**Robot-arm cell for carving stone**

**Who needs it, and why**
- Integrators of stone-working lines buy the cell, add their own control cabinet, chiller and guarding, and sell it to stone yards.
- Yards want statues and ornaments roughed and finished from a block without re-clamping it.

**Goals**
- A six-axis arm with 210 kg payload and 2,700 mm reach to the wrist centre.
- Repeats a path within ±0.1 mm.
- Carves the top and all four sides of a 600 × 600 × 550 mm marble block in one clamping, except the lowest 150 mm.
- Supports stones up to 2 t (20 kN).
- Drives diamond burrs with at least 15 kW and 10,000 rpm.
- Puts at least 15 l/min of water on the cut.

**Must fit**
- Tool flange ISO 9409-1-125-6-M10; BT40 tools.
- The yards' clamping gear for 18 mm T-slots, DIN 650.
- Supplies: 400 V three-phase, water at 3 bar, air at 6 bar.

**Limits**
- Floor space 2.3 × 4.3 m.
- At most 5.5 t without stone; no single lift over 2 t.
- IP65: water and abrasive slurry all day.
- Worn hoses and leads to the tool are changed without opening the arm.

**Business**
- 100 cells a year.
- Build cost at most €75,000 without the cabinet.
- We are a mid-sized machine builder with fabrication, machining, painting and assembly halls. Foundries, forges, moulders, extruders, gear makers, heat treaters, electronics houses and drive suppliers are within a day's drive.

## Design

**What the stone and the payload ask**

The block weighs 0.6 × 0.6 × 0.549 m × 2,700 kg/m³ = 534 kg. I place the spindle axis 265 mm beyond the flange, which lies 215 mm from the wrist centre. A 210 kg payload there loads the wrist with 210 × 9.81 × 0.48 = 989 Nm. At full stretch, weight asks about 12,560 Nm of the shoulder and 5,070 Nm of the elbow (estimates, to be tested).

**Reaching every side of the block**

1. **Turn the stone.** The stone's centre stands 1,995 mm from the column axis. For a fixed block, a level burr on the far face would put the wrist centre at 2,295 + 462 + 240 = 2,997 mm, out of reach. A rotary table presents each side instead.

2. **Raise the arm.** With the burr upright on the far top edge, an arm on the floor plate works 2,112 mm from shoulder to wrist centre, out of 2,355. On a pedestal whose top stands 1,520 mm above the floor this falls to 1,530 mm.

3. **Tilt the spindle 60° to the flange axis.** For a level cut low on the near face, the wrist centre then stays 493 mm in front of the pedestal. A spindle in line with the flange would leave about 250 mm.

**Standing still within the lifting limit**

4. **Pedestal: a welded box, 1,000 mm across, of 10 mm S235.** Under 15.5 kNm, about what the stretched arm and its payload put on it by weight, it tilts about 0.019 mrad, or 0.05 mm at 2.7 m. Plate of 5 mm would double that. A solid mineral casting of this outline weighs about 3.3 t, too much for one lift.

5. **Floor plate: 2,000 × 3,840 × 30 mm.** It ties arm and table together and weighs 1,809 kg. At 40 mm it would weigh 2,411 kg.

**Seven joints with little play**

6. **Bought cycloidal reducers with preloaded main bearings.** Planetary gearheads would need separate slewing bearings. Rated torque is the lesser of the reducer's rating and motor torque × ratio × 0.85.

| Axis | Needs | Rated / peak, Nm |
|---|---|---|
| A1 | about 0.8 s to full speed, stretched, at peak | 3,920 / 9,800 |
| A2 | 12,560 − 7,400 = 5,160 Nm | 5,190 / 15,500 |
| A3 | 5,070 Nm | 4,900 / 12,250 |
| A4 | 989 Nm | 1,560 / 4,000 |
| A5 | 989 Nm | 1,225 / 3,060 |
| A6 | 1.65 kN at the burr, 400 mm off axis: 660 Nm | 660 / 1,960 |
| A7 | 2.4 kN at the block's corner: 1,020 Nm | 1,030 / 3,000 |

One motor type serves A1 to A3 and another A4, A5 and A7, which helps the cost. The suppliers must confirm the moment ratings of the main bearings.

7. **Counterbalance A2 with a hydropneumatic cylinder.** It pulls up to 35 kN on a 212 mm lever at the forward limit: 7,400 Nm. Without it, A2 would need 2.4 times its rated torque.

8. **Stops that fold.** A1 turns 370°, so a fixed stop would block it; a sliding stop with 110 mm of travel each way does not. Steel tubes absorb 6.9, 5.6 and 2.2 kJ on A1 to A3. The payload brings 4.9, 3.4 and 1.1 kJ at full speed.

**A stiff arm with a light end**

9. **Column, link arm and forearm: hollow ductile-iron castings**, with main walls of about 14, 12 and 9 mm. Under full payload the forearm bends about 0.08 mm; the same shape in aluminium bends 0.19 mm. Welding up the curved shells and their many bosses would take more labour, so the cost aim favours patterns at 100 a year.

10. **Motors 4 and 5 behind the elbow.** At the wrist their 22 kg would add 259 Nm to A3, which has nothing to spare. Two 25/19 mm tubes, 721 mm long, carry the drive forward. They run at 4,580 rpm and whirl at about 7,200.

11. **Wrist gears ahead of the reducers.** The A4 spur pair has 0.2 mm of play. Divided by 59, this is 0.03 mm at the spindle axis.

**Slurry, hoses and twist**

12. **Let water out as well as keeping it out.** The A1 and A5 seals have dust lips. The table's skirt runs in a drip groove. The link arm drains through 12 mm and the spindle's room through 10 mm.

13. **Tool hoses and arm wiring in separate runs.** The tool's hose pack plugs in at the column, and a retractor takes up 350 mm. In the arm's trunk A1 twists 920 mm of cable by 185° each way, so thick circuits run as single cores and nothing there exceeds 10 mm.

**Holding the stone**

14. **Table plate: 970 × 50 mm steel, with T-slots both ways at 120 mm pitch.** The clamps reach 431 mm from its centre and stand 124 mm high.

**How the pieces are made**

- Base, column, link arm, forearm, wrist body, spindle holder: sand-cast iron, bored and milled. They need draft, core openings and 4 mm of stock on machined faces.
- Swivel housing, gear case and cover: sand-cast A356.
- Pedestal and table body: cut and folded S235, welded, then faced on top.
- Table plate: flame-cut, faced and slotted.
- Brackets and covers: laser-cut, some bent.
- Shafts, quill, pins and flange: C45, turned, or sawn from tube for the two long shafts; seats for bearings and hubs are ground.
- Wrist drum, bearing plate and adapter: turned aluminium 6061.
- Spur gears: hobbed and case-hardened 16MnCr5.

**What is bought**

Reducers, motors, mitre gears, couplings, counterbalance, 18 kW spindle, tool-release booster, retractor, seals, connectors and hose clamps.

**Order of building**

1. Weld and machine the pedestal; bolt it to the floor plate.
2. Join column, A1 reducer and base; set them on a stand that is open below.
3. Add motor 1, link arm, motor 2, forearm and motor 3.
4. Build the wrist on the bench, shim its mitre gears, bolt it on, then plug in motors 4 and 5.
5. Fit counterbalance, brackets, spindle and wiring; close the covers; fill the oil, master the axes and run the arm.
6. Lift the complete arm onto the pedestal: eight M24 bolts and two pins.
7. Build and bolt down the table; fill its oil and master its axis.

For service, the wrist comes off as one unit, and the hose pack unplugs at the column.

**Against the brief**

- Payload 210 kg: missed wherever forearm and wrist are stretched out level, as A3 then needs 5,070 Nm against 4,900 rated. It can move there but not dwell. A3 must get a reducer of A2's size, rated 7,000 Nm, in wider elbow castings. Its motor then gives 26 × 235 × 0.85 = 5,190 Nm, only 2% above an estimated load, and is to be tested. Each kilogram that reducer and castings add at the elbow asks 11 Nm more of A2, so the counterbalance must pull harder. A2 has only 30 Nm in hand at full stretch, less than the error of the estimate, and is to be tested.
- Reach: met by only 1 mm, 2,701 mm with the link arm at its forward limit, 5° above level.
- Repeatability ±0.1 mm: to be tested. At full stretch and payload the column may yaw 0.9 mrad (estimate), more than 2 mm at the wrist. This is a steady error that the controller must correct.
- Top and four sides: the wrist reaches them; clearance along the paths is to be tested.
- 2 t stone: the A7 bearing's rating is to be tested.
- Spindle: met, 18 kW and 12,000 rpm. A5 limits the steady force at the burr to about 1.5 kN in the worst direction (1,225 Nm on a lever of 816 mm), and to less where the spindle's weight adds to it.
- Water: eight 2 mm jets at 11 m/s give 16.6 l/min; to be tested. They need about 1.1 bar at the nozzles (estimate: 0.6 for the speed, the rest for losses in their narrow bores); what the hoses leave of the 3 bar must be worked out before release.
- Tool flange, BT40 and T-slots: met as drawn, with six M10 on 125 mm round an 80 mm bore, a 7:24 taper of 44.45 mm, and 18 mm slots.
- Supplies: not shown; the suppliers must confirm the drives' voltage and the tool release's force at 6 bar.
- Floor space: met for what stands on the floor, 2.0 × 3.84 m; the arm can swing beyond it, so the guarding needs more.
- Mass: met, about 4.56 t (arm 1,070, floor plate 1,800, pedestal 930, table 640, spindle and hoses 120 kg).
- Heaviest lift: met, 1,809 kg for the bare floor plate; pedestal, arm and table must be lifted one by one.
- IP65: to be tested.
- Hose change: met from the column to the tool; the run through the base belongs to the arm's wiring. That run is a miss, as its worn tool hoses and leads can only be changed by opening the arm. Question to the buyer: is this acceptable, or must they pass outside the base?
- Build cost: not costed; parts and hours have yet to be added up against the €75,000. Shared motors, sand castings and folded steel serve it.

Some weak spots stay open. At the ends of the ranges the hoses bend tighter than is usual, down to 69 mm radius for the 60 mm hose, and the A6 leads twist 350°. Programs must not dwell or cycle there. Unless the makers of hoses and leads confirm this bend and twist, the clamps must move or the ranges shrink. In a crash at full stretch the brakes must take part of the arm's own energy. This one can't stay: the buffers of A1 to A3 must be sized to stop arm and payload at full speed without the brakes, and the lugs, dog and rail checked for the greater force or length. Where slots cross the drip groove, the table plate is only 14 mm thick. Its stress there under a 2 t stone must be calculated before the plate is released, and the plate made thicker if it is too high.

**Open points**

The model that follows doesn't have these yet:

- Elbow drive, elbow castings and counterbalance: hold up the release.
- Crash buffers: hold up the release.
- Tool lines in the base: hold up the release until the buyer has answered.

design.py (build123d, millimetres) builds the pieces and their assembly, and ends with product, the parts list, where each made piece names the folder of its shop programs. Part 1 of 6:

FILE: design.py
"""Stone carving cell: a six-axis arm (210 kg, 2700 mm) on a pedestal, with a milling spindle and a rotary table."""

import math
from bisect import bisect
from collections import namedtuple
from functools import cache
from itertools import accumulate

from build123d import *


# ---------------------------------------------------------------- axes
SHOULDER_X, SHOULDER_Z = 350, 675
LINK_LENGTH = 1150
FOREARM_LENGTH, FOREARM_Z = 1200, 115
FLANGE_X = 215
SPINDLE_X, SPINDLE_ANGLE = 265, 60
POSE = {"A1": 0, "A2": -57.5, "A3": 115.7, "A4": 0, "A5": -20, "A6": -15, "A7": -13}
RANGE = {"A1": (-185, 185), "A2": (-140, -5), "A3": (-120, 168), "A4": (-350, 350), "A5": (-125, 125), "A6": (-350, 350)}

# ---------------------------------------------------------------- shop sizes
STOCK = 4  # on cast faces that are machined
OVER = 2 * STOCK  # the same with its draft
SKIM = 0.5  # ground off a plate
WELD_STOCK = 3  # milled off a plate once it is welded in
LEAD_IN = 0.8
PLAY = 0.04  # off the diameter of a spigot
PRESS = 0.025  # on the diameter of a ground shaft in a ground or reamed bore
SHRINK = 0.04  # in the bore of a hub that goes on warm
SLIP = 0.02  # off a keyed shaft whose hub has a set screw
BEARING_FIT = 0.01  # k5 on a shaft, N7 in a housing
PILOT_PLAY = 0.02  # H7/h6, off the spigots that set a gear mesh
COLLAR_PLAY = 0.3  # off a collar that is screwed into a pocket
SHIM = 0.5  # DIN 988 rings, picked in steps of 0.05 at assembly, set each mitre gear on its apex
PILOT = 4  # length of a spigot
PITCH = {3: 0.5, 4: 0.7, 5: 0.8, 6: 1, 8: 1.25, 10: 1.5, 12: 1.75, 16: 2, 18: 1.5, 20: 2.5, 24: 3}
CLEARANCE = {3: 3.4, 4: 4.5, 5: 5.5, 6: 6.6, 8: 9, 10: 11, 12: 13.5, 16: 17.5, 20: 22, 24: 26}
DRILL_POINTS = {"drill": 0.36, "drill-ream": 0.6}  # height over radius
KEYS = {12: (4, 4, 2.5), 19: (6, 6, 3.5), 25: (8, 5, 3), 35: (10, 8, 5), 40: (8, 5, 3)}  # DIN 6885 by shaft: width, height, depth in the shaft
CIRCLIPS = {32: (33.7, 1.3, 1.2), 42: (44.5, 1.85, 1.75), 47: (49.5, 1.85, 1.75)}  # DIN 472 by bore: groove, its width, ring
SHAFT_CLIPS = {12: (11.5, 1.1, 1), 25: (23.9, 1.3, 1.2), 35: (33, 1.6, 1.5)}  # DIN 471 by shaft: groove, its width, ring
BEARINGS = {"6001": (12, 17.1, 28, 8), "6002": (15, 20.4, 32, 9), "6004": (20, 27, 42, 12), "6005": (25, 32, 47, 12), "6201": (12, 18.4, 32, 10), "61907": (35, 41, 55, 10), "61910": (50, 56, 72, 12)}  # bore, inner ring, outside, width

# ---------------------------------------------------------------- floor, pedestal and table
FLOOR_WIDTH, FLOOR_FRONT, FLOOR_BACK, FLOOR_T = 2000, -2510, 1330, 30
PEDESTAL_WIDTH, PEDESTAL_BEVEL, PEDESTAL_T, PEDESTAL_TOP = 1000, 135, 10, 1520
PEDESTAL_FOOT, PEDESTAL_FOOT_T, PEDESTAL_TOP_T = 1200, 25, 40 - WELD_STOCK
PEDESTAL_HEIGHT = PEDESTAL_TOP - PEDESTAL_TOP_T - PEDESTAL_FOOT_T - FLOOR_T
RIB_WIDTH, RIB_HEAD, RIB_T = 90, 260, 12
TABLE_Y, TABLE_TOP = -1995, 910
TABLE_WIDTH, TABLE_BEVEL, TABLE_T = 620, 60, 6
TABLE_FOOT, TABLE_FOOT_T = 740, 20
PLATE_D, PLATE_T = 970, 50
SLOT_PITCH, SLOTS = 120, 7
SLOT_WIDTH, SLOT_UNDERCUT, SLOT_DEPTH, SLOT_HEIGHT = 18, 30, 30, 12  # DIN 650 T-slot 18
SKIRT_D, SKIRT_T = 830, 3
HATCH_D, HATCH_Z, GASKET_T, SHEET_T = 360, 60, 2, 3  # the gaskets are 3 thick before they are squeezed
HUB_D, HUB_T, DECK_T = 580, 35 - SKIM, 35 - WELD_STOCK
DECK_WIDTH = 660  # water falls out between its four sides and the skirt
GROOVE_WIDTH, GROOVE_DEPTH, GROOVE_GAP = 30, 6, 3  # the skirt runs in a drip groove under the plate
CORNER_WIDTH, CORNER_T, CORNER_SCREW = 50, 2, 15
BLOCK_WIDTH, BLOCK_HEIGHT = 600, 549
BAR_LENGTH, BAR_HEIGHT, BAR_T = 480, 40, 25
POST_X, POST_WIDTH, POST_HEIGHT, POST_SCREW_Z = 180, 45, 72, 45
SOLE_LENGTH, SOLE_WIDTH, SOLE_T = 170, 40, 12

# ---------------------------------------------------------------- bought drives
Ring = namedtuple("Ring", "pcd count m")
# body: the case's spigot; back, thick, out: the rear end, the flange and the output face, from the flange's seat; stem: the input gear
Reducer = namedtuple("Reducer", "body flange back thick out case_ring carrier carrier_ring pilot stem cranks ratio kg")
R1 = Reducer(420, 490, 95, 28, 50, Ring(458, 20, 16), 350, Ring(290, 16, 16), 160, 150, 3, 220, 96)
R2 = Reducer(353, 395, 105, 40, 65, Ring(374, 24, 12), 310, Ring(276, 24, 12), 244, 52, 3, 235, 102)
R3 = Reducer(284, 325, 45, 35, 92, Ring(304, 20, 12), 240, Ring(190, 12, 16), 100, 36, 3, 237, 57)
R4 = Reducer(186, 226, 55, 25, 40, Ring(212, 20, 8), 166, Ring(148, 12, 10), 100, 40, 3, 59, 18)
R5 = Reducer(182, 221, 32, 18, 36, Ring(202, 16, 8), 140, Ring(108, 12, 10), 60, 30, 2, 61, 13.9)
R6 = Reducer(150, 189, 35, 16, 30, Ring(172, 12, 8), 125, Ring(100, 12, 8), 50, 16, 2, 121, 9.3)
R7 = R3._replace(ratio=101)
OIL_WINDOW_D, OIL_WINDOWS = 20, 12  # in the covers of the A1 and A2 reducers
INPUT_BEARINGS = {R4: "61907", R5: "6005", R6: "6201"}  # no motor carries the input gears of the wrist: each runs on two of these in its carrier
Motor = namedtuple("Motor", "side length spigot ring plate shaft reach mouth kg")
MAIN_MOTOR = Motor(180, 270, 114.3, Ring(200, 4, 12), 18, 35, 55, (0, -1, 0), 26)
REAR_MOTOR = Motor(130, 235, 110, Ring(145, 4, 8), 12, 19, 40, (1, 0, 0), 11)
WRIST_MOTOR = Motor(96, 220, 80, Ring(100, 4, 6), 10, 19, 35, (0, 0, -1), 6.5)
SOCKET_D, SOCKET_STAND, SOCKET_REACH = 26, 22, 26

# ---------------------------------------------------------------- base
BASE_WIDTH, BASE_FOOT_T, BASE_TOP = 754, 28, 240
BASE_FLARE = [(335, 32), (272, 68), (215, 130), (191, 195), (185, BASE_TOP + STOCK)]
BASE_ROOM = [(312, 24), (262, 58), (203, 123), (180, 186), (174, 206)]
DUCT_X, DUCT_WIDTH, DUCT_TOP, DUCT_Z = -400, 236, 210, 110
POCKET_X, POCKET_Y, POCKET_Z = 170, 318, 85
POCKET_WIDTH, POCKET_HEIGHT, POCKET_WALL, POCKET_LENGTH, POCKET_FOOT_T = 220, 120, 16, 60, 25
TUBE_D, TUBE_BORE, TUBE_COLLAR, TUBE_RING, TUBE_HEADS = 110, 100, 10, Ring(140, 6, 5), 6
TUBE_Z = BASE_TOP - PILOT - 1 - TUBE_COLLAR  # its collar stays 1 clear of the carrier's spigot
O_RING_BORE, O_RING_CORD, O_RING_GROOVE = 114, 3, (4.4, 2.3)  # ISO 3601; the groove's width and depth
STAY_Z, STAY_SCREWS, STAY_CLAMP_X = 17, [(-356 + u, v) for u, v in ((16, 34), (16, -34), (-16, 34), (-16, -34))], -185  # the harness is anchored in the base, above its sole

# ---------------------------------------------------------------- column: outlines as (x, z)
SKIRT_R, COLUMN_SEAT, COLUMN_DECK = 250, BASE_TOP + R1.out, 456
MOTOR_1_X, MOTOR_1_Z = -150, 460
COLUMN_WAIST = [(565, 675), (502, 827), (350, 890), (170, 858), (-20, 755), (-200, 716), (-410, 695), (-500, 631), (-430, 548), (-290, 445), (-150, 395), (60, 385), (260, 405), (410, 462), (505, 526)]
COLUMN_LEFT = [(518, 675), (469, 794), (350, 843), (205, 800), (50, 690), (-90, 645), (-190, 620), (-235, 578), (-212, 528), (-150, 492), (-55, 472), (80, 470), (250, 488), (380, 509), (469, 556)]
COLUMN_RIGHT = [(200, 480), (160, 510), (90, 528), (0, 540), (-110, 570), (-250, 645), (-400, 674), (-478, 628), (-425, 566), (-290, 485), (-150, 440), (-10, 428), (80, 428), (140, 436), (184, 452)]
LEFT_ROUNDING = [(0, 0), (70, 0.09), (135, 0.28), (180, 0.54), (206, 0.8), (218, 1)]  # (y, share of the way from waist to crown)
RIGHT_ROUNDING = [(0, 0), (-60, 0.18), (-120, 0.52), (-165, 1)]
COLUMN_WALL, COLUMN_NOSE, COLUMN_WEB = 14, -20, 27
WEB_RIBS, WEB_RIB_T, WEB_RIB_ROOT, WEB_RIB_HEIGHT = (0, 45, 90, 135, 165, 225, 270, 315), 14, 152, 100  # they tie the A2 boss to the shell
WINDOW_R, WINDOW_TAIL, WINDOW_TAIL_R = 161, (195, 602), 72
PIVOT_X, PIVOT_Z, PIN_FACE, PIN_D, PIN_DEPTH, EYE_WIDTH = -440, 631, -245, 50, 70, 44
BOX_X, BOX_Z = -390, 712  # resolver box
SHELF_X, SHELF_Y, SHELF_Z = -20, 236, 575
SHELF_TOP = 520
BOOSTER_Y = 505

# ---------------------------------------------------------------- link arm: rows as (x, y0, y1, z0, z1, fullness)
LINK_ROWS = [(-130, -196, -70, -110, 110, 3), (-20, -268, -45, -186, 186, 3), (100, -326, -55, -196, 196, 3.2), (230, -338, -135, -172, 172, 3.5), (370, -340, -180, -148, 148, 3.8), (560, -344, -197, -130, 130, 4),
             (780, -353, -210, -128, 128, 4), (950, -356, -206, -142, 142, 4), (1070, -346, -208, -150, 150, 4), (1175, -332, -210, -148, 148, 4)]
LINK_WALL = 12
SHOULDER_R, SHOULDER_RIM, SHOULDER_DOME = 213, -8, -216
ELBOW_R, ELBOW_RIM, ELBOW_FACE, ELBOW_WEB = 159, -202, -350, 30
ELBOW_COVER_D, ELBOW_COVER_RING = 268, Ring(254, 6, 5)
LUG_X, LUG_Z = -12, 215
LINK_WINDOWS, LINK_WINDOW = [(440, 28), (670, -30)], (160, 70)
UPPER_CLAMP_X, UPPER_CLAMP_Z, UPPER_CLAMP_TURN = 870, -40, 15

# ---------------------------------------------------------------- forearm: rows as (x, z0, z1, y0, y1, fullness)
FOREARM_REAR, FOREARM_END, FOREARM_WALL = -178, 816, 9
FOREARM_ROWS = [(FOREARM_REAR - STOCK, -36, 266, -100, 100, 6), (-70, -60, 266, -118, 118, 4.2), (60, -72, 257, -128, 128, 3), (230, -46, 243, -126, 126, 2.3), (450, -22, 237, -122, 122, 2.1), (680, -5, 233, -118, 118, 2.05),
                (FOREARM_END + STOCK, 1, 229, -114, 114, 2.05)]
ELBOW_SEAT, MOTOR_3_Y = -150, 138
RETRACTOR_PADS, RETRACTOR_PAD_Z, RETRACTOR_Z, RETRACTOR_ENDS = (-125, 200), 284, 385, (-290, 340)

# ---------------------------------------------------------------- wrist
DRUM_RIM, DRUM_RIM_T = 228, 14
DRUM_SEAT = FOREARM_END + DRUM_RIM_T
DRUM_D, BEARING_PLATE_X, BEARING_PLATE_T = 196, 660, 60  # drum and bearing plate hold the wrist's gears, and lie inside the forearm
DRUM_X = BEARING_PLATE_X + BEARING_PLATE_T - PILOT
DRUM_PORT_Z, DRUM_PORT_ANGLES = 40, (10, -55)  # filler and drain
MODULE, PINION_TEETH, WHEEL_TEETH, TRANSFER_TEETH, BACKLASH = 2, 20, 52, 24, 0.1
WHEEL_WIDTH, TRANSFER_WIDTH = 20, 16
SHAFT_OFFSET = MODULE * (PINION_TEETH + WHEEL_TEETH) / 2
TRANSFER_X = 2 * MODULE * TRANSFER_TEETH
WHEEL_X = {"A4": 750, "A5": 724}
NECK_X = DRUM_SEAT + R4.out - FOREARM_LENGTH
NECK_FLANGE_T, NECK_RIB_T = 20, 12
QUILL_X, QUILL_COLLAR, QUILL_RING, QUILL_HEADS = NECK_X + PILOT + 1, 9, Ring(90, 6, 4), 5  # its collar stays 1 clear of the carrier's spigot
QUILL_D, QUILL_NOSE_D, QUILL_WAIST, QUILL_BORE, QUILL_LAND, QUILL_END = 80, 76, 52, 42, 22, -43  # it is seated at both ends
HEAD_R, HEAD_DRUM_R, HEAD_SEAT = 60, 112, 84
CHEEK_Y, CHEEK_T = HEAD_SEAT + R5.out, 24
CASE_Y, CASE_FLOOR, CASE_RIM, COVER_T = -80, -96, -118, 10
CASE_COLLAR, TRUNNION_SEAL_D, TRUNNION_FLOAT, SLEEVE_LENGTH = 9, 55, 1, 11
TRUNNION_LENGTH = 12 + TRUNNION_FLOAT + SLEEVE_LENGTH
SWIVEL_SEAT, BOWL_R, NECK_R, NECK_WAIST = 169, 97, 49, -140
CHEEK_RECESS, CHEEK_RING_T = 8, 4
Bevel = namedtuple("Bevel", "module teeth face bore front back hub hub_d")  # distances from the apex
LARGE_BEVEL = Bevel(2.5, 28, 12, 25, 31, 40, 48, 38)
SMALL_BEVEL = Bevel(2, 20, 9, 12, 15, 23, 29, 22)
CROSS_BEARING_Y, CROSS_RING_Y = -42, -87
TOOL_RING, TOOL_BORE, TOOL_FLANGE_D = Ring(125, 6, 10), 80, 160  # ISO 9409-1-125-6-M10

# ---------------------------------------------------------------- spindle
ADAPTER_D, ADAPTER_T = 172, 22
HOLDER_ROWS = [(ADAPTER_T - STOCK, -86, 86, -86, 86, 2.05), (80, -89, 85, -89, 89, 2.05), (145, -97, 76, -95, 95, 2.05), (205, -108, 62, -103, 103, 2.05), (SPINDLE_X, -110, 54, -106, 106, 2.05)]  # the neck, as (x, z0, z1, y0, y1, fullness)
HOLDER_WALL, HOLDER_FLANGE_T, HOLDER_PILOT = 8, 14, 100  # its flange is turned inward
BARREL_D, BARREL_LENGTH, SPINDLE_D, SPINDLE_RING = 218, 200, 170, Ring(194, 8, 8)

# ---------------------------------------------------------------- stops and hose clamps
OVERRUN = 2  # the stops of A1 to A3 are met so many degrees past the ends of their ranges
# The buffers are soft steel tubes that fold up at an even force, and are changed after a crash
Buffer = namedtuple("Buffer", "d bore length")
RAIL_BUFFER = Buffer(30, 22, 108)  # 124 kN over 56 mm: 6.9 kJ
SHOULDER_BUFFER = Buffer(30, 22, 88)  # 124 kN over 45 mm: 5.6 kJ
ELBOW_BUFFER = Buffer(28, 22, 60)  # 75 kN over 29 mm: 2.2 kJ
BUFFER_BACK, BUFFER_Z = 10, 23
SHOULDER_STOP_R, ELBOW_STOP_R, CAM_WIDTH, CAM_REACH, LUG_HEIGHT, LUG_FACE = 236, 192, 40, 20, 40, 50
DOG_WIDTH, DOG_R, DOG_FLANK = 30, 300, 14  # at its tip; its flanks stand square to the rail when the buffer is half crushed
RAIL_X, RAIL_Z, RAIL_WIDTH, RAIL_T, RAIL_LEDGE, RAIL_HEIGHT, RAIL_POST = -274, DUCT_TOP - 2, 110, 54, 34, 90, 36
DRAG_LENGTH, DRAG_WIDTH, DRAG_HEIGHT, DRAG_FOOT, DRAG_FOOT_T, DRAG_TRAVEL, DRAG_PLAY = 50, 40, 95, 54, 12, 110, 0.4
DRAG_EYE_Z, DRAG_EYE_T = 75, 12
NECK_PAD_LENGTH, NECK_PAD_WIDTH, NECK_PAD_T = 36, 22, 6
GAUGE_D, GAUGE_BORE, GAUGE_LENGTH, GAUGE_DEPTH = 8, 5, 8, 10
Clamp = namedtuple("Clamp", "bores width height span")  # bores: (place across, diameter)
HOSE_D, CONDUIT_D, LEADS_D, CLAMP_FOOT, CLAMP_WALL = 60, 48, 36, 12, 7
CONDUIT_CLAMP = Clamp(((0, CONDUIT_D),), 30, 36, 84)
HOSE_CLAMP, HOSE_CLAMP_X, HOSE_CLAMP_Z, HOSE_CLAMP_TURN = Clamp(((0, HOSE_D),), 40, 68, 96), 190, -60, 50  # on the swivel housing, where the hose ends
TRUMPET_R, TRUMPET_ANGLE = 60, 45  # the mouth of that clamp limits the bend of the spindle's leads
HOSE_ARM_WIDTH, HOSE_ARM_REACH, HOSE_ARM_PITCH = 40, 96, 32
LEAD_CLAMP, LEAD_CLAMP_Z, LEAD_CLAMP_TURN = Clamp(((0, LEADS_D),), 30, 30, 72), -60, 10
GUIDE_D, GUIDE_ROD, GUIDE_GAP = 112, 14, 1  # the ring's middle line, its rod, and the degrees between its ends
GUIDE_PLACE, GUIDE_TURN, GUIDE_TILT = (-610, -124, 210), 30, 40  # it stands inward of the link arm, which passes it as A3 turns
GUIDE_STAY_D, GUIDE_STAY_BEND, GUIDE_STAY_FOOT, GUIDE_STAY_X, GUIDE_STAY_Y, GUIDE_STAY_SPREAD = 12, 30, 90, -225, -74, 35
TWIN_CLAMP = Clamp(((-28, HOSE_D), (34, CONDUIT_D)), 40, 76, 150)
TRUNK_CLAMP = Clamp(((0, 54),), 30, 38, 88)
BRACKET_T = 8
BOX_LENGTH, BOX_WIDTH, BOX_HEIGHT, BOX_WALL, BOX_Y, LID_T = 206, 148, 44, 6, 54, 3  # resolver box
BOARD_LENGTH, BOARD_WIDTH, BOARD_Y, BOARD_LIFT, GLAND_PITCH = 170, 76, 20, 7, 22

BASE = Pos(0, 0, PEDESTAL_TOP) * Rot(0, 0, -90)
COLUMN = BASE * Rot(0, 0, -POSE["A1"])
LINK = COLUMN * Pos(SHOULDER_X, 0, SHOULDER_Z) * Rot(0, POSE["A2"], 0)
FOREARM = LINK * Pos(LINK_LENGTH, 0, 0) * Rot(0, POSE["A3"], 0)
WRIST = FOREARM * Pos(FOREARM_LENGTH, 0, FOREARM_Z) * Rot(POSE["A4"], 0, 0)
SWIVEL = WRIST * Rot(0, POSE["A5"], 0)
FLANGE = SWIVEL * Pos(FLANGE_X, 0, 0) * Rot(POSE["A6"], 0, 0)
BARREL = Plane(Pos(SPINDLE_X, 0, 0) * Rot(0, 90 + SPINDLE_ANGLE, 0))
SPINDLE = FLANGE * BARREL.location
TABLE = Pos(0, TABLE_Y, 0)
PLATE = TABLE * Pos(0, 0, TABLE_TOP) * Rot(0, 0, POSE["A7"])
DECK_TOP = TABLE_TOP - PLATE_T - HUB_T - R7.out
TABLE_HEIGHT = DECK_TOP - DECK_T - TABLE_FOOT_T - FLOOR_T


# ================================================================ features
WAYS = {"+X": (1, 0, 0), "-X": (-1, 0, 0), "+Y": (0, 1, 0), "-Y": (0, -1, 0), "+Z": (0, 0, 1), "-Z": (0, 0, -1)}
CUT = Mode.SUBTRACT
CENTRE = ((0, 0),)
# Machined features lie on a plane whose normal points out of the metal. over: how high the metal stands before the cut; cored: the diameter that is already free; keep: a spigot left standing.
Seat = namedtuple("Seat", "name at d depth over cored keep fit spots", defaults=(0, 0, 0, 0, False, CENTRE))
Flat = namedtuple("Flat", "name at length width radius depth over", defaults=(0, 0))
Holes = namedtuple("Holes", "name at spots d depth kind through fine", defaults=("drill", False, 0))  # kind: drill, tap, ream, drill-ream (to size in one pass) or spot (a flat counterbore); fine: the pitch, if not coarse


def facing(way, x=0, y=0, z=0):
    """The plane through a point that looks along an axis."""
    return Plane((x, y, z), x_dir=(0, 1, 0) if "X" in way else (1, 0, 0), z_dir=WAYS[way])


def polar(r, angle):
    return r * math.cos(math.radians(angle)), r * math.sin(math.radians(angle))


def circle(ring):
    """The holes of a bolt ring, half a step off the x axis."""
    return [polar(ring.pcd / 2, (k + 0.5) * 360 / ring.count) for k in range(ring.count)]


def corners(x, y):
    return [(x, y), (-x, y), (-x, -y), (x, -y)]


def pair(x, y=0):
    return [(x, y), (-x, -y)]


def tapped(name, at, ring, depth, through=False):
    return Holes(name, at, circle(ring), ring.m, depth, "tap", through)


def drilled(name, at, ring, depth):
    return Holes(name, at, circle(ring), CLEARANCE[ring.m], depth, "drill", True)


def radial(angle, r, z=0, at=Plane.XY):
    """The plane that looks outward at an angle about another plane's normal."""
    return Plane(at.location * Rot(0, 0, angle) * facing("+X", r, 0, z).location)


def oil_port(at, wall):
    return Holes("oil port", at, CENTRE, 18, wall, "tap", True)


def gauge_seat(at, wall=0):
    """Each joint has a hardened bush on both its links. At the mastering angle they stand side by side, and a two-pin gauge enters both."""
    return Holes("gauge bush", at.offset(1), CENTRE, GAUGE_D, wall or GAUGE_DEPTH, "drill-ream", bool(wall))


def ring_groove(at, bore):
    """The groove of a DIN 472 ring, outward from the plane on which a bearing ends."""
    d, width, _ = CIRCLIPS[bore]
    return Seat("ring groove", at.offset(width), d, width)


def outline(points):
    """A face through corners (u, v) or (u, v, radius); a list among them is a smooth curve."""
    runs = [p if isinstance(p, list) else [p[:2]] for p in points]
    edges = [Edge.make_spline([Vector(p) for p in run]) for run in runs if len(run) > 1]
    edges += [Edge.make_line(a[-1], b[0]) for a, b in zip(runs, runs[1:] + runs[:1])]
    face = Face(Wire.combine(edges)[0])
    for u, v, radius in (p for p in points if isinstance(p, tuple) and len(p) == 3):
        face = face.fillet_2d(radius, [face.vertices().sort_by_distance((u, v, 0))[0]])
    return face


def turned(points, at=Plane.XY, mode=Mode.ADD):
    """Revolves a half section (r, z) about the plane's normal."""
    side = Plane(at.origin, x_dir=at.x_dir, z_dir=-at.y_dir)
    return revolve(side * outline(points), Axis(at.origin, at.z_dir), mode=mode)


def prism(face, z0, z1, at=Plane.XY, mode=Mode.ADD):
    return extrude(at.offset(z0) * face, z1 - z0, dir=at.z_dir, mode=mode)


def rods(d, z0, z1, at=Plane.XY, spots=CENTRE, mode=Mode.ADD):
    add([Solid.make_cylinder(d / 2, z1 - z0, Plane(at.location * Pos(u, v, z0))) for u, v in spots], mode=mode)


def oblong(length, width, radius=0, u=0, v=0):
    with BuildSketch() as sketch:
        with Locations((u, v)):
            if 2 * radius == width:
                SlotOverall(length, width)
            elif radius:
                RectangleRounded(length, width, radius)
            else:
                Rectangle(length, width)
    return sketch.face()


def pad(length, width, at, depth, flare=6):
    """A cast pad with stock on its face, which widens toward the wall that it stands on."""
    loft([at.offset(STOCK + 2) * oblong(3, 3, 1), at.offset(STOCK) * oblong(length, width, 16), at.offset(-depth) * oblong(length + 2 * flare, width + 2 * flare, 16 + flare)], ruled=True)


def cored(d, z0, z1, at):
    """A cored hole, with the print that stands out of the casting."""
    turned([(0, z0), (d / 2, z0), (d / 2, STOCK - 1), (d / 2 - 0.02 * z1, z1), (0, z1 + 0.03 * d)], at)


def cutter(feature):
    """The half section of a round feature."""
    r, depth = feature.d / 2, feature.depth
    if isinstance(feature, Seat):
        k, top = feature.keep / 2, feature.over
        wall = [(r, -LEAD_IN), (r + LEAD_IN, 0)] if feature.fit and not k else [(r, top)]
        spigot = [(k - LEAD_IN, 0), (k, -LEAD_IN)] if feature.fit and k else [(k, top)]
        return [(k, -depth), (r, -depth), *wall, *spigot]
    if feature.through or feature.kind == "spot":
        return [(0, 0), (0, -depth), (r, -depth), (r, 0)]
    if feature.kind in DRILL_POINTS:
        return [(0, 0), (0, -depth - DRILL_POINTS[feature.kind] * r), (r, -depth), (r, 0)]
    core, beyond = (r - PITCH[feature.d] / 2, 3 * PITCH[feature.d]) if feature.kind == "tap" else (r - 0.15, 2)
    return [(0, 0), (0, -depth - beyond - 0.36 * core), (core, -depth - beyond), (core, -depth), (r, -depth), (r, 0)]


def machine(features):
    """Cuts faces, seats and holes into the part that is being built."""
    for feature in features:
        if isinstance(feature, Flat):
            prism(oblong(feature.length, feature.width, feature.radius), -feature.depth, feature.over, feature.at, CUT)
        else:
            tool = Solid.revolve(Plane.XZ * outline(cutter(feature)), 360, Axis.Z)
            add([feature.at.location * Pos(u, v) * tool for u, v in feature.spots], mode=CUT, clean=False)


def keyway(d, z0, z1):
    """The keyway of a hub, toward +x."""
    width, height, depth = KEYS[d]
    top = d / 2 - depth + height + 0.3
    prism(oblong(top, width, u=top / 2), z0, z1, mode=CUT)


def keyseat(d, z, length):
    """The keyseat of a shaft along z, toward +x."""
    return Flat("keyseat", Plane((d / 2, 0, z), x_dir=(0, 0, 1), z_dir=(1, 0, 0)), length, KEYS[d][0], KEYS[d][0] / 2, KEYS[d][2], 0.5)


def stepped(steps, start=0, bore=(), edge=0.5):
    """The half section of a shaft or sleeve: steps and bore as (diameter, z at its end), with chamfers at the ends."""
    def side(runs, way):
        points, z = [], start
        for d, end in runs:
            points, z = points + [(d / 2, z), (d / 2, end)], end
        (r0, z0), (r1, z1) = points[0], points[-1]
        return [(r0 - way * edge, z0), (r0, z0 + edge), *points[1:-1], (r1, z1 - edge), (r1 - way * edge, z1)]
    return side(steps, 1) + (side(bore, -1)[::-1] if bore else [(0, steps[-1][1]), (0, start)])


# ================================================================ sculpted bodies
def section(x, y0, y1, z0, z1, n):
    """The outline across X at x. n: 2 an ellipse, 6 nearly square. Both halves lean in from the parting by the draft."""
    y, half, mid, edges = (y0 + y1) / 2, (y1 - y0) / 2, (z0 + z1) / 2, []
    for high in (z1 - mid, z0 - mid):
        lean = math.tan(math.radians(2)) * abs(high)
        turns = [k * math.pi / 400 for k in range(401)]
        rise = [abs(math.sin(t)) ** (2 / n) if 0 < k < 400 else 0 for k, t in enumerate(turns)]
        fine = [Vector(x, y + (half - lean * r) * math.copysign(abs(math.cos(t)) ** (2 / n), math.cos(t)), mid + high * r) for t, r in zip(turns, rise)]
        run = [0, *accumulate((b - a).length for a, b in zip(fine, fine[1:]))]
        spots = [(bisect(run, s := run[-1] * k / 12) - 1, s) for k in range(1, 12)]
        points = [fine[0], *(fine[i] + (fine[i + 1] - fine[i]) * ((s - run[i]) / (run[i + 1] - run[i])) for i, s in spots), fine[-1]]
        ways = [Vector(0, -lean, way * high).normalized() * (run[-1] / 12) for way in (1, -1)]
        edges.append(Edge.make_spline(points, ways, parameters=list(range(13)), scale=False))
    return Wire(edges)


def even(rows, count=24):
    """Rows at even steps, on curves that pass through the given ones and never overshoot them."""
    steps = [b[0] - a[0] for a, b in zip(rows, rows[1:])]
    rates = [[(v - u) / h for u, v in zip(a, b)] for a, b, h in zip(rows, rows[1:], steps)]
    slopes = [rates[0], *([2 * p * q / (p + q) if p * q > 0 else 0 for p, q in zip(a, b)] for a, b in zip(rates, rates[1:])), rates[-1]]
    out = []
    for i in range(count):
        s, k = i * sum(steps) / (count - 1), 0
        while k < len(steps) - 1 and s > steps[k]:
            s, k = s - steps[k], k + 1
        t, h = s / steps[k], steps[k]
        out.append([(1 + 2 * t) * (1 - t) ** 2 * a + t * (1 - t) ** 2 * h * p + t * t * (3 - 2 * t) * b + t * t * (t - 1) * h * q for a, b, p, q in zip(rows[k], rows[k + 1], slopes[k], slopes[k + 1])])
    return out


def body(rows, wall=0, at=Plane.XY):
    """A smooth solid along X through rows; with a wall, the room inside it."""
    return Solid.make_loft([at * section(x, y0 + wall, y1 - wall, z0 + wall, z1 - wall, n) for x, y0, y1, z0, z1, n in even(rows)])


def inset(points, wall):
    """An anticlockwise outline, moved inward."""
    ways = [(Vector(b) - Vector(a)).normalized() for a, b in zip(points[-1:] + points, points[1:] + points[:1])]
    return [(u - wall * way.Y, v + wall * way.X) for (u, v), way in zip(points, ways)]


def bulge(waist, crown, rounding):
    """A smooth solid along Y, from one outline (x, z) to a smaller one."""
    rings = [[Vector(a[0] + (b[0] - a[0]) * share, y, a[1] + (b[1] - a[1]) * share) for a, b in zip(waist, crown)] for y, share in rounding]
    run = [0, *accumulate(math.dist(a, b) ** 0.5 for a, b in zip(waist, waist[1:] + waist[:1]))]
    return Solid.make_loft([Wire([Edge.make_spline(ring, periodic=True, parameters=run)]) for ring in rings])


def egg(a, ra, b, rb):
    """The face that is stretched round two circles."""
    way = math.degrees(math.atan2(b[1] - a[1], b[0] - a[0]))
    spread = math.degrees(math.acos((ra - rb) / math.dist(a, b)))
    large = [Vector(a) + Vector(polar(ra, way + turn)) for turn in (spread, 180, -spread)]
    small = [Vector(b) + Vector(polar(rb, way + turn)) for turn in (-spread, 0, spread)]
    return Face(Wire([Edge.make_three_point_arc(*large), Edge.make_line(large[2], small[0]), Edge.make_three_point_arc(*small), Edge.make_line(small[2], large[0])]))


# ================================================================ end stops of A2 and A3
# at: looks along the joint's axis, with x along the link arm's cam when this lies parallel to the lug; side: where the buffer lies
Stop = namedtuple("Stop", "at radius side")


def end_stops(at, radius, tube, angles):
    u, v = radius - tube.d / 2, tube.length - LUG_FACE
    touch = math.degrees(math.atan2(v, u) + math.asin(CAM_WIDTH / 2 / math.hypot(u, v)))  # the cam meets the tube's rim so much sooner
    return [Stop(Plane(at.location * Rot(0, 0, angle + side * round(OVERRUN + touch))), radius, side) for angle, side in zip(sorted(angles), (-1, 1))]


def buffer_seat(stop):
    return Plane(stop.at.from_local_coords((stop.radius, stop.side * LUG_FACE, BUFFER_Z)), stop.at.x_dir, stop.at.y_dir * -stop.side)


def stop_cuts(stops):
    faces = [Flat("buffer face", Plane(s.at.location * Pos(s.radius, s.side * (LUG_FACE - 9), LUG_HEIGHT)), 66, 18, 9, LUG_HEIGHT - 6, 1) for s in stops]
    return faces + [Holes("buffer screw", buffer_seat(s), CENTRE, 8, 18, "tap") for s in stops]


def stop_lug(stop, root, taper):
    """The cast abutment behind a buffer, and its root in the wall."""
    r, near, far = stop.radius, LUG_FACE - STOCK, 2 * LUG_FACE
    inner = [(math.sqrt((r - 14) ** 2 - v * v), v) for v in (far, near)]
    back = [(r + 22, near, 3), (r + 12, 72, 16), (inner[0][0] + 20, far)]
    for points, amount, draft in ((back + inner, LUG_HEIGHT, 1), (back + [polar(r - 28, 44), polar(r - 50, 42), (r - 62, near)], -root, taper)):
        face = outline([(u, stop.side * v, *radius) for u, v, *radius in points[::stop.side]])
        extrude(stop.at * face, amount, taper=draft)


def twin_lug(stops, root):
    """One cast abutment between two buffers that stand back to back."""
    def side(stop, *places):
        return [(*tuple(stops[0].at.to_local_coords(stop.at.from_local_coords((stop.radius + u, stop.side * (LUG_FACE - STOCK)))))[:2], *radius) for u, *radius in places]

    for inner, amount, draft in ((-18, LUG_HEIGHT, 1), (-56, -root, -1)):
        extrude(stops[0].at * outline(side(stops[1], (inner,), (22, 6)) + side(stops[0], (22, 6), (inner,))), amount, taper=draft)


# ================================================================ base
BASE_BOLTS = corners(335, 265) + corners(275, 335)
BASE_PINS = pair(0, 352)
POCKET_SCREWS = pair(45)
PANEL = facing("-X", DUCT_X, 0, DUCT_Z)
PANEL_SCREWS, DUCT_MOUTH = corners(103, 62), (DUCT_WIDTH - 48, 160, 14)
A1_DRAIN, A1_DRAIN_R = facing("+Y", 0, 188, BASE_TOP - 17), 100
STOP_PAD, RAIL_SCREWS = facing("+Z", RAIL_X, 0, RAIL_Z), corners(41, 72) + pair(41)
TUBE_SEAT = facing("+Z", z=TUBE_Z)
BASE_CUTS = [
    *[Flat("sole", facing("-Z", 0, y), BASE_WIDTH + 20, 170, 11, over=STOCK) for y in (298, -298)],
    *[Flat("sole", facing("-Z", x), 204, 450, 11, over=STOCK) for x in (314, -314)],
    Flat("stay seat", facing("-Z", -352, 0, STAY_Z), 78, 116, 11, over=STAY_Z),
    Holes("stay screws", facing("-Z", z=STAY_Z), STAY_SCREWS, 8, 14, "tap", True),
    Holes("seats of the carrier screws", facing("-Z", z=200), circle(R1.carrier_ring), 26, 8, "spot"),
    Holes("locating pins", facing("-Z"), BASE_PINS, 20, BASE_FOOT_T + 2, "ream", True),
    Seat("carrier face", facing("+Z", z=BASE_TOP), 380, over=OVER, cored=100),
    Seat("carrier pilot", facing("+Z", z=BASE_TOP), R1.pilot, BASE_TOP - TUBE_Z, cored=100, fit=True),
    Seat("O-ring groove", TUBE_SEAT, O_RING_BORE + 2 * O_RING_GROOVE[0], O_RING_GROOVE[1], keep=O_RING_BORE),
    tapped("tube screws", TUBE_SEAT, TUBE_RING, 10),
    drilled("carrier screws", facing("+Z", z=BASE_TOP), R1.carrier_ring, 32),
    Holes("seats of the foot bolts", facing("+Z", z=BASE_FOOT_T + 4), BASE_BOLTS, 48, 4, "spot"),
    Holes("foot bolts", facing("+Z", z=BASE_FOOT_T), BASE_BOLTS, CLEARANCE[24], BASE_FOOT_T, "spot", True),
    *[Flat("pocket pad", facing("+Z", x, y, POCKET_Z), 130, 116, 11, over=OVER) for x, y in corners(POCKET_X, POCKET_Y)],
    Holes("pocket screws", facing("+Z", z=POCKET_Z), [(x + u, y) for x, y in corners(POCKET_X, POCKET_Y) for u, _ in POCKET_SCREWS], 12, 24, "tap"),
    Flat("panel face", PANEL, DUCT_WIDTH + 24, 244, 11, over=OVER),
    Holes("panel screws", PANEL, PANEL_SCREWS, 6, 14, "tap"),
    Flat("stop pad", STOP_PAD, RAIL_WIDTH + 4, DUCT_WIDTH + 44, 11, over=STOCK),
    Holes("rail screws", STOP_PAD, RAIL_SCREWS, 12, 18, "tap", True),
    Holes("oil way", facing("+Z", 0, A1_DRAIN_R, BASE_TOP), CENTRE, 9, 17),
    Holes("oil way", A1_DRAIN, CENTRE, 10, A1_DRAIN.origin.Y - A1_DRAIN_R + 6),
    Holes("oil port", A1_DRAIN, CENTRE, 18, 15, "tap"),
    gauge_seat(facing("-Y", 0, -187, BASE_TOP - 17)),
]


@cache
def base_skin():
    with BuildPart() as skin:
        extrude(Plane.XY.offset(-STOCK) * oblong(BASE_WIDTH, BASE_WIDTH, 80), BASE_FOOT_T + 2 + STOCK, taper=2)
        turned([(0, 20), (BASE_FLARE[0][0] + 1, 20), BASE_FLARE, (0, BASE_TOP + STOCK)])
        extrude(Plane.XY.offset(-STOCK) * oblong(300, DUCT_WIDTH + 14, 12, DUCT_X + 139), DUCT_TOP + STOCK, taper=2)
        for x, y in corners(POCKET_X, POCKET_Y):
            pad(120, 104, facing("+Z", x, y, POCKET_Z), 60, 3)
    return skin.part


@cache
def base_room():
    with BuildPart() as room:
        turned([(0, -50), (BASE_ROOM[0][0] - 2, -50), (BASE_ROOM[0][0] + 2, -STOCK), BASE_ROOM, (52, 206), (50, BASE_TOP + 40), (0, BASE_TOP + 40)])
        prism(oblong(*DUCT_MOUTH), -290, 30, PANEL)
        prism(oblong(80, DUCT_WIDTH - 50, 10, -286), -STOCK, 46)
        for x, y in corners(POCKET_X, POCKET_Y):
            prism(oblong(92, 78, 12, x, y), -STOCK, 48)
        for x, y in corners(POCKET_X, 250):
            prism(oblong(92, 84, 0, x, y), -STOCK, 23)
        prism(oblong(DUCT_WIDTH + 20, DUCT_TOP + 2 * STOCK, v=DUCT_Z - DUCT_TOP / 2), STOCK, 30, PANEL)
    return room.part


def make_base():
    with BuildPart() as base:
        add(base_skin())
        add(base_room(), mode=CUT)
        machine(BASE_CUTS)
    return base.part


# ================================================================ rotating column
A1_SEAT = facing("-Z", z=COLUMN_SEAT)
MOTOR_1_SEAT = facing("+Z", MOTOR_1_X, 0, MOTOR_1_Z)
A2_FACE = facing("-Y", SHOULDER_X, COLUMN_NOSE, SHOULDER_Z)
A2_HEADS = facing("+Y", SHOULDER_X, COLUMN_WEB - 2, SHOULDER_Z)
PIVOT = facing("-Y", PIVOT_X, PIN_FACE, PIVOT_Z)
SHOULDER_STOPS = end_stops(facing("-Y", SHOULDER_X, 0, SHOULDER_Z), SHOULDER_STOP_R, SHOULDER_BUFFER, [-90 - end for end in RANGE["A2"]])
TAIL = facing("+Z", BOX_X, 0, BOX_Z)
TAIL_SCREWS, TAIL_EARTH = corners(28, 42), [(0, -52)]
SHELF = facing("+Y", SHELF_X, SHELF_Y, SHELF_Z)
SHELF_SCREWS = pair(45)
GEAR_ROOM_TOP = 426
TUBE_SEAL = facing("+Z", z=MOTOR_1_Z)  # the seal lies flush in a boss that stands above the floor of the well
A1_FILLER = facing("+Z", 0, -100, MOTOR_1_Z)
MAST_SEAT, MAST_SCREWS = facing("+Z", 0, 96, MOTOR_1_Z), pair(18)
COLUMN_CUTS = [
    Seat("A1 case face", A1_SEAT, 2 * SKIRT_R + 10, over=12, cored=400),
    Seat("A1 case pilot", A1_SEAT, R1.body, 26, cored=R1.body - 2 * STOCK, fit=True),
    tapped("A1 case screws", A1_SEAT, R1.case_ring, 32, True),
    Flat("motor 1 face", MOTOR_1_SEAT, 196, 196, 11, over=OVER),
    Seat("motor 1 pilot", MOTOR_1_SEAT, MAIN_MOTOR.spigot, 36, cored=104, fit=True),
    tapped("motor 1 screws", MOTOR_1_SEAT, MAIN_MOTOR.ring, 20),
    Seat("seal seat", facing("-Z", z=GEAR_ROOM_TOP), TUBE_D + 20, MOTOR_1_Z + STOCK - GEAR_ROOM_TOP, cored=TUBE_D + 12, fit=True),
    Holes("drain of the well", facing("-Y", -150, -168, COLUMN_DECK + 6), CENTRE, 12, 30, "drill", True),
    Holes("filler seat", A1_FILLER.offset(STOCK), CENTRE, 42, STOCK, "spot"),
    Holes("oil filler", A1_FILLER, CENTRE, 18, 34, "tap", True),
    Flat("mast pad", MAST_SEAT, 64, 38, 7, over=OVER),
    Holes("mast screws", MAST_SEAT, MAST_SCREWS, 8, 16, "tap"),
    Flat("tail pad", TAIL, 110, 140, 11, over=OVER),
    Holes("tail screws", TAIL, TAIL_SCREWS, 8, 16, "tap"),
    Seat("A2 carrier face", A2_FACE, 330, over=OVER, cored=230),
    Seat("A2 carrier pilot", A2_FACE, R2.pilot, COLUMN_WEB - COLUMN_NOSE + 1, cored=R2.pilot - 2 * STOCK, fit=True),
    drilled("A2 carrier screws", A2_FACE, R2.carrier_ring, COLUMN_WEB - COLUMN_NOSE),
    *stop_cuts(SHOULDER_STOPS),
    Seat("pivot face", PIVOT, 104, over=OVER, cored=PIN_D - 10),
    Seat("pivot bore", PIVOT, PIN_D, PIN_DEPTH, cored=PIN_D - 10, fit=True),
    Holes("seats of the A2 screws", A2_HEADS.offset(4), circle(R2.carrier_ring), 20, 4, "spot"),
    Flat("shelf pad", SHELF, 150, 70, 11, over=3 * OVER),
    Holes("shelf screws", SHELF, SHELF_SCREWS, 10, 20, "tap"),
    Holes("earth screw", TAIL, TAIL_EARTH, 6, 12, "tap"),
    gauge_seat(facing("-Y", 0, -SKIRT_R, COLUMN_SEAT + 16)),
    gauge_seat(radial(30, 216.5, COLUMN_NOSE - 10, A2_FACE)),
]


def column_dog():
    """It takes the drag stop of A1 along."""
    root = SKIRT_R - 10
    half = DOG_WIDTH / 2 + (DOG_R - root) * math.tan(math.radians(DOG_FLANK))
    side = outline([(root, COLUMN_SEAT + 2), (SKIRT_R + 8, COLUMN_SEAT + 2), (SKIRT_R + 10, COLUMN_SEAT - 22), (DOG_R, COLUMN_SEAT - 22, 6), (DOG_R, COLUMN_SEAT + 20, 14), (root, COLUMN_SEAT + 80)])
    with BuildPart() as dog:
        extrude(facing("-Y") * side, half, both=True, taper=1.5)
        prism(outline([(root, -half + 8), (SKIRT_R + 10, -half + 5), (DOG_R + 4, 1 - DOG_WIDTH / 2), (DOG_R + 4, DOG_WIDTH / 2 - 1), (SKIRT_R + 10, half - 5), (root, half - 8)]), 0, COLUMN_DECK, mode=Mode.INTERSECT)
    return dog.part


@cache
def column_skin():
    shoulder = facing("-Y", SHOULDER_X, 0, SHOULDER_Z)
    with BuildPart() as skin:
        add(bulge(COLUMN_WAIST, COLUMN_RIGHT, RIGHT_ROUNDING))
        turned([(0, 0), (272, 0), (284, 200), (0, 200)], shoulder, CUT)  # the link arm's hub turns here
        add(bulge(COLUMN_WAIST, COLUMN_LEFT, LEFT_ROUNDING))
        turned([(0, COLUMN_SEAT - 14), (SKIRT_R, COLUMN_SEAT - STOCK), (SKIRT_R, 420, 30), (205, 452), (0, 455)])
        turned([(0, -5), (198, -5), (198, -1), (163, 10, 8), (160, STOCK - COLUMN_NOSE), (0, STOCK - COLUMN_NOSE)], shoulder)
        turned([(0, -120), (50, -120), (45, STOCK), (0, STOCK)], PIVOT)
        for stop in SHOULDER_STOPS:
            stop_lug(stop, 45, 2)
        add(column_dog())
        pad(90, 120, TAIL, 45)
        pad(130, 50, SHELF, 30)
    return skin.part


@cache
def column_room():
    """The well for motor 1 and the harness, and the cheek round motor 2 with its window."""
    rounding = [(COLUMN_WEB + y * (1 - (COLUMN_WEB + COLUMN_WALL) / LEFT_ROUNDING[-1][0]), share) for y, share in LEFT_ROUNDING]
    with BuildPart() as room:
        add(bulge(inset(COLUMN_WAIST, COLUMN_WALL + 2), inset(COLUMN_LEFT, COLUMN_WALL - 4), rounding))
        prism(oblong(930, 600, u=135), COLUMN_DECK, 950, mode=Mode.INTERSECT)
        rib = outline([(WEB_RIB_ROOT - 2, -6), (330, -6), (330, WEB_RIB_HEIGHT), (WEB_RIB_ROOT + 30, WEB_RIB_HEIGHT)])
        for angle in WEB_RIBS:
            prism(rib, -WEB_RIB_T / 2, WEB_RIB_T / 2, Plane(Pos(SHOULDER_X, COLUMN_WEB, SHOULDER_Z) * Rot(0, -angle, 0)), CUT)
        prism(outline([(-282, 0), (-274, -142, 50), (56, -142, 50), (64, 0), (60, 134, 50), (-274, 134, 50)]), COLUMN_DECK, 880)
        prism(outline([(52, 590), (-95, 597), (-235, 650), (-235, 760), (52, 760)]), 120, 172, facing("-Y"))
        prism(outline([(30, COLUMN_DECK), (140, COLUMN_DECK, 4), (92, 515), (62, 570), (30, 570)]), -COLUMN_WEB, 146, facing("-Y"))
        loft([facing("-X", -260, -10, 578) * oblong(240, 176, 50), facing("-X", -400, -20, 616) * oblong(220, 106, 40), facing("-X", -466, -35, 630) * oblong(160, 46, 20)], ruled=True)
        loft([facing("-Y", y=y) * egg((SHOULDER_X, SHOULDER_Z), WINDOW_R + draft, WINDOW_TAIL, WINDOW_TAIL_R + draft) for y, draft in ((120, 2), (260, -1))])
        cored(R2.pilot - 2 * STOCK, -60, 40, A2_FACE)
        prism(oblong(186, 186, 12), -10, STOCK, MOTOR_1_SEAT, CUT)
        prism(oblong(60, 34, 8), -10, STOCK, MAST_SEAT, CUT)
        rods(38, -10, STOCK - 1, A1_FILLER, mode=CUT)
        rods(TUBE_D + 38, -10, 0, TUBE_SEAL, mode=CUT)
        revolve(Rot(0, 0, 140) * (Plane.XZ * outline([(254, COLUMN_DECK - 2), (420, COLUMN_DECK - 2), (420, 540), (322, 534)])), Axis.Z, 80, mode=CUT)  # the floor rises into the tail
        cored(PIN_D - 10, -160, 40, PIVOT)
        r = R1.body / 2
        turned([(0, 235), (r - STOCK, 250), (r - STOCK, COLUMN_SEAT + 24), (r + 3, COLUMN_SEAT + 24), (r + 3, GEAR_ROOM_TOP, 20), (TUBE_D / 2 + 6, GEAR_ROOM_TOP), (TUBE_D / 2 + 6, 470), (0, 470)])
        rods(104, -50, 10, MOTOR_1_SEAT)
    return room.part

@cache
def column_notches():
    """The ring of notches into which the A1 screws run out."""
    with BuildPart() as notches:
        with BuildSketch(Plane.XY.offset(COLUMN_SEAT + 32)):
            with PolarLocations(SKIRT_R - 5, R1.case_ring.count, 180 / R1.case_ring.count):
                RectangleRounded(50, 34, 10)
        extrude(amount=28)
    return notches.part


def make_column():
    with BuildPart() as column:
        add(column_skin())
        add(column_room(), mode=CUT)
        add(column_notches(), mode=CUT)
        machine(COLUMN_CUTS)
    return column.part


# ================================================================ link arm
A2_SEAT = facing("+Y", 0, COLUMN_NOSE - R2.out)
A3_FACE = facing("+Y", LINK_LENGTH, ELBOW_SEAT - R3.out)
A3_HEADS = facing("-Y", LINK_LENGTH, ELBOW_SEAT - R3.out - ELBOW_WEB)
ELBOW_COVER = facing("-Y", LINK_LENGTH, ELBOW_FACE - 1)
LUG = facing("-Y", LUG_X, PIN_FACE, LUG_Z)
A2_FILLER = facing("-Y", -125, SHOULDER_DOME - 4)
A2_DRAIN, LINK_EARTH = facing("-Z", 0, -148, -SHOULDER_R), facing("-Y", 945, -364, 56)
LINK_DRAIN = Plane(Pos(15, -228, -184) * Rot(155, -15, 0))  # water that enters the windows leaves at the lowest corner of the hollow
CAM_R = SHOULDER_STOP_R + CAM_REACH
LINK_PADS = [facing("-Y", 220, -344), Plane(facing("-Y", UPPER_CLAMP_X, -362, UPPER_CLAMP_Z).location * Rot(0, 0, 180 - UPPER_CLAMP_TURN))]
LINK_CUTS = [
    Seat("A2 case face", A2_SEAT, R2.flange + 5, over=OVER, cored=R2.body - 2 * STOCK),
    Seat("A2 case pilot", A2_SEAT, R2.body, 22, cored=R2.body - 2 * STOCK, fit=True),
    tapped("A2 case screws", A2_SEAT, R2.case_ring, 23),
    Seat("A3 carrier face", A3_FACE, R3.carrier + 14, over=OVER, cored=R3.pilot - 2 * STOCK),
    Seat("A3 carrier pilot", A3_FACE, R3.pilot, ELBOW_WEB + STOCK + 1, cored=R3.pilot - 2 * STOCK, fit=True),
    drilled("A3 carrier screws", A3_FACE, R3.carrier_ring, ELBOW_WEB + STOCK),
    Seat("seat of the A3 screws", A3_HEADS, 220, over=OVER, cored=R3.pilot),
    Seat("cover seat", ELBOW_COVER, ELBOW_COVER_D + 2, over=OVER, cored=230),
    tapped("cover screws", ELBOW_COVER, ELBOW_COVER_RING, 11),
    Seat("lug face", LUG, 110, over=OVER, cored=PIN_D - 10),
    Seat("lug bore", LUG, PIN_D, PIN_DEPTH, cored=PIN_D - 10, fit=True),
    Holes("filler seat", A2_FILLER.offset(STOCK), CENTRE, 42, STOCK, "spot"),
    Holes("oil filler", A2_FILLER, CENTRE, 18, 22, "tap", True),
    *[Flat("clamp pad", at, 60, 190, 11, over=OVER) for at in LINK_PADS],
    *[Holes("clamp screws", at, pair(0, TWIN_CLAMP.span / 2), 8, 15, "tap") for at in LINK_PADS],
    oil_port(A2_DRAIN, 36),
    Holes("drain of the hollow", LINK_DRAIN, CENTRE, 12, 19, "drill", True),
    Holes("earth seat", LINK_EARTH.offset(STOCK), CENTRE, 26, STOCK, "spot"),
    Holes("earth screw", LINK_EARTH, CENTRE, 6, 12, "tap"),
    gauge_seat(facing("-Z", 0, -25, -CAM_R)),
    gauge_seat(facing("+X", LINK_LENGTH + ELBOW_R, ELBOW_RIM - 16), 16),
]


@cache
def link_skin():
    shoulder, elbow = facing("+Y"), facing("+Y", LINK_LENGTH)
    with BuildPart() as skin:
        add(body(LINK_ROWS))
        turned([(0, 0), (52, 0), (75, 110), (0, 110)], LUG, CUT)  # room for the rod eye
        turned([(0, SHOULDER_DOME - 6), (SHOULDER_R, SHOULDER_DOME + 4, 50), (SHOULDER_R, SHOULDER_RIM), (0, SHOULDER_RIM)], shoulder)
        turned([(0, ELBOW_FACE - 14), (ELBOW_R, ELBOW_FACE - 4, 36), (ELBOW_R, ELBOW_RIM), (0, ELBOW_RIM)], elbow)
        turned([(0, -125), (50, -125, 30), (48, STOCK), (0, STOCK + 3)], LUG)
        turned([(0, -12), (19, -12), (19, STOCK - 2), (0, STOCK - 1)], A2_FILLER)
        loft([facing("-Z", 0, -67, 8 - SHOULDER_R) * oblong(CAM_WIDTH + 2, 116, 4), facing("-Z", 0, -26, -CAM_R) * oblong(CAM_WIDTH, 32, 4)], ruled=True)  # stop cams
        tip = -ELBOW_STOP_R - CAM_REACH
        prism(outline([(-167, -CAM_WIDTH / 2), (tip, -CAM_WIDTH / 2, 4), (tip, CAM_WIDTH / 2, 4), (-167, CAM_WIDTH / 2)]), ELBOW_RIM - 12, ELBOW_SEAT - 8, elbow)
        turned([(0, -18), (16, -18), (11, STOCK - 2), (0, STOCK - 1)], LINK_EARTH)
        for at, depth in zip(LINK_PADS, (18, 48)):
            pad(44, 172, at, depth, 4)
    return skin.part


@cache
def link_room():
    shoulder, elbow = facing("+Y"), facing("+Y", LINK_LENGTH)
    with BuildPart() as room:
        add(body(LINK_ROWS, LINK_WALL))
        rods(2 * SHOULDER_R - 6, SHOULDER_DOME + 3, 0, shoulder, mode=CUT)
        rods(2 * ELBOW_R - 4, -400, 0, elbow, mode=CUT)
        rods(190, -60, 120, LUG, mode=CUT)
        prism(oblong(200, 900, u=-90), -300, 300, mode=CUT)
        for at in LINK_PADS:
            prism(oblong(40, 176, 12), -27, 0, at, CUT)
        rods(24, -23, 0, LINK_EARTH, mode=CUT)
        for x, z in LINK_WINDOWS:
            prism(oblong(*LINK_WINDOW, LINK_WINDOW[1] / 2, x, z), 300, 390, facing("-Y"))
        cored(PIN_D - 10, -PIN_DEPTH - 25, 40, LUG)
        r, f = R2.body / 2, R2.flange / 2 + 4
        turned([(0, -114), (r + 3, -112, 6), (r + 3, -20), (r - STOCK, -20), (r - STOCK, STOCK), (f, STOCK), (f, 120), (0, 120)], A2_SEAT)
        r, f, c = R3.pilot / 2 - STOCK, R3.body / 2 + 3, R3.carrier / 2 + 4
        turned([(0, -160), (120, -160), (115, -ELBOW_WEB - STOCK, 4), (r, -ELBOW_WEB - STOCK), (r, STOCK), (c, STOCK), (c, -3), (f, -3, 6), (f, 125), (0, 125)], A3_FACE)
    return room.part


def make_link_arm():
    with BuildPart() as link:
        add(link_skin())
        add(link_room(), mode=CUT)
        machine(LINK_CUTS)
    return link.part


# ================================================================ forearm
A3_SEAT = facing("-Y", 0, ELBOW_SEAT)
MOTOR_3_SEAT = facing("+Y", 0, MOTOR_3_Y)
REAR_FACE = facing("-X", FOREARM_REAR, 0, FOREARM_Z)
REAR_SEATS = {"A4": facing("-X", FOREARM_REAR, 0, FOREARM_Z + SHAFT_OFFSET), "A5": facing("-X", FOREARM_REAR, 0, FOREARM_Z - SHAFT_OFFSET)}
WRIST_FACE = facing("+X", FOREARM_END, 0, FOREARM_Z)
# The wrist stays together when it is taken off: four screws at each end of the drum. Pilots centre the joints, and flat-sided pins clock them
FRONT_TIES, REAR_TIES, TIE_HEADS = corners(*polar(R4.case_ring.pcd / 2, 36)), corners(*polar(80, 36)), 13
PLATE_DOWEL, RIM_DOWEL = [(80, 0)], [(-R4.case_ring.pcd / 2, 0)]
WRIST_PORTS = [radial(angle, r, DRUM_X + DRUM_PORT_Z - FOREARM_END, WRIST_FACE) for angle, r in zip(DRUM_PORT_ANGLES, (118, 119))]  # the drum's plugs are reached through these
ELBOW_STOPS = end_stops(A3_SEAT, ELBOW_STOP_R, ELBOW_BUFFER, [180 + end for end in RANGE["A3"]])
RETRACTOR_SEATS = [facing("+Z", x, 0, RETRACTOR_PAD_Z) for x in RETRACTOR_PADS]
RETRACTOR_SCREWS = pair(0, 30)
FOREARM_HOLE, HAND_HOLE, HAND_COVER, HAND_SCREWS, HAND_PORTS = facing("+Y", 300, 134, 100), (124, 70), (156, 100), corners(66, 38), [(-38, -4), (10, 10)]
HAND_THREADS, INLET_STAND = (25, 20), 26  # the feed-throughs stand so far out to both sides of their seat
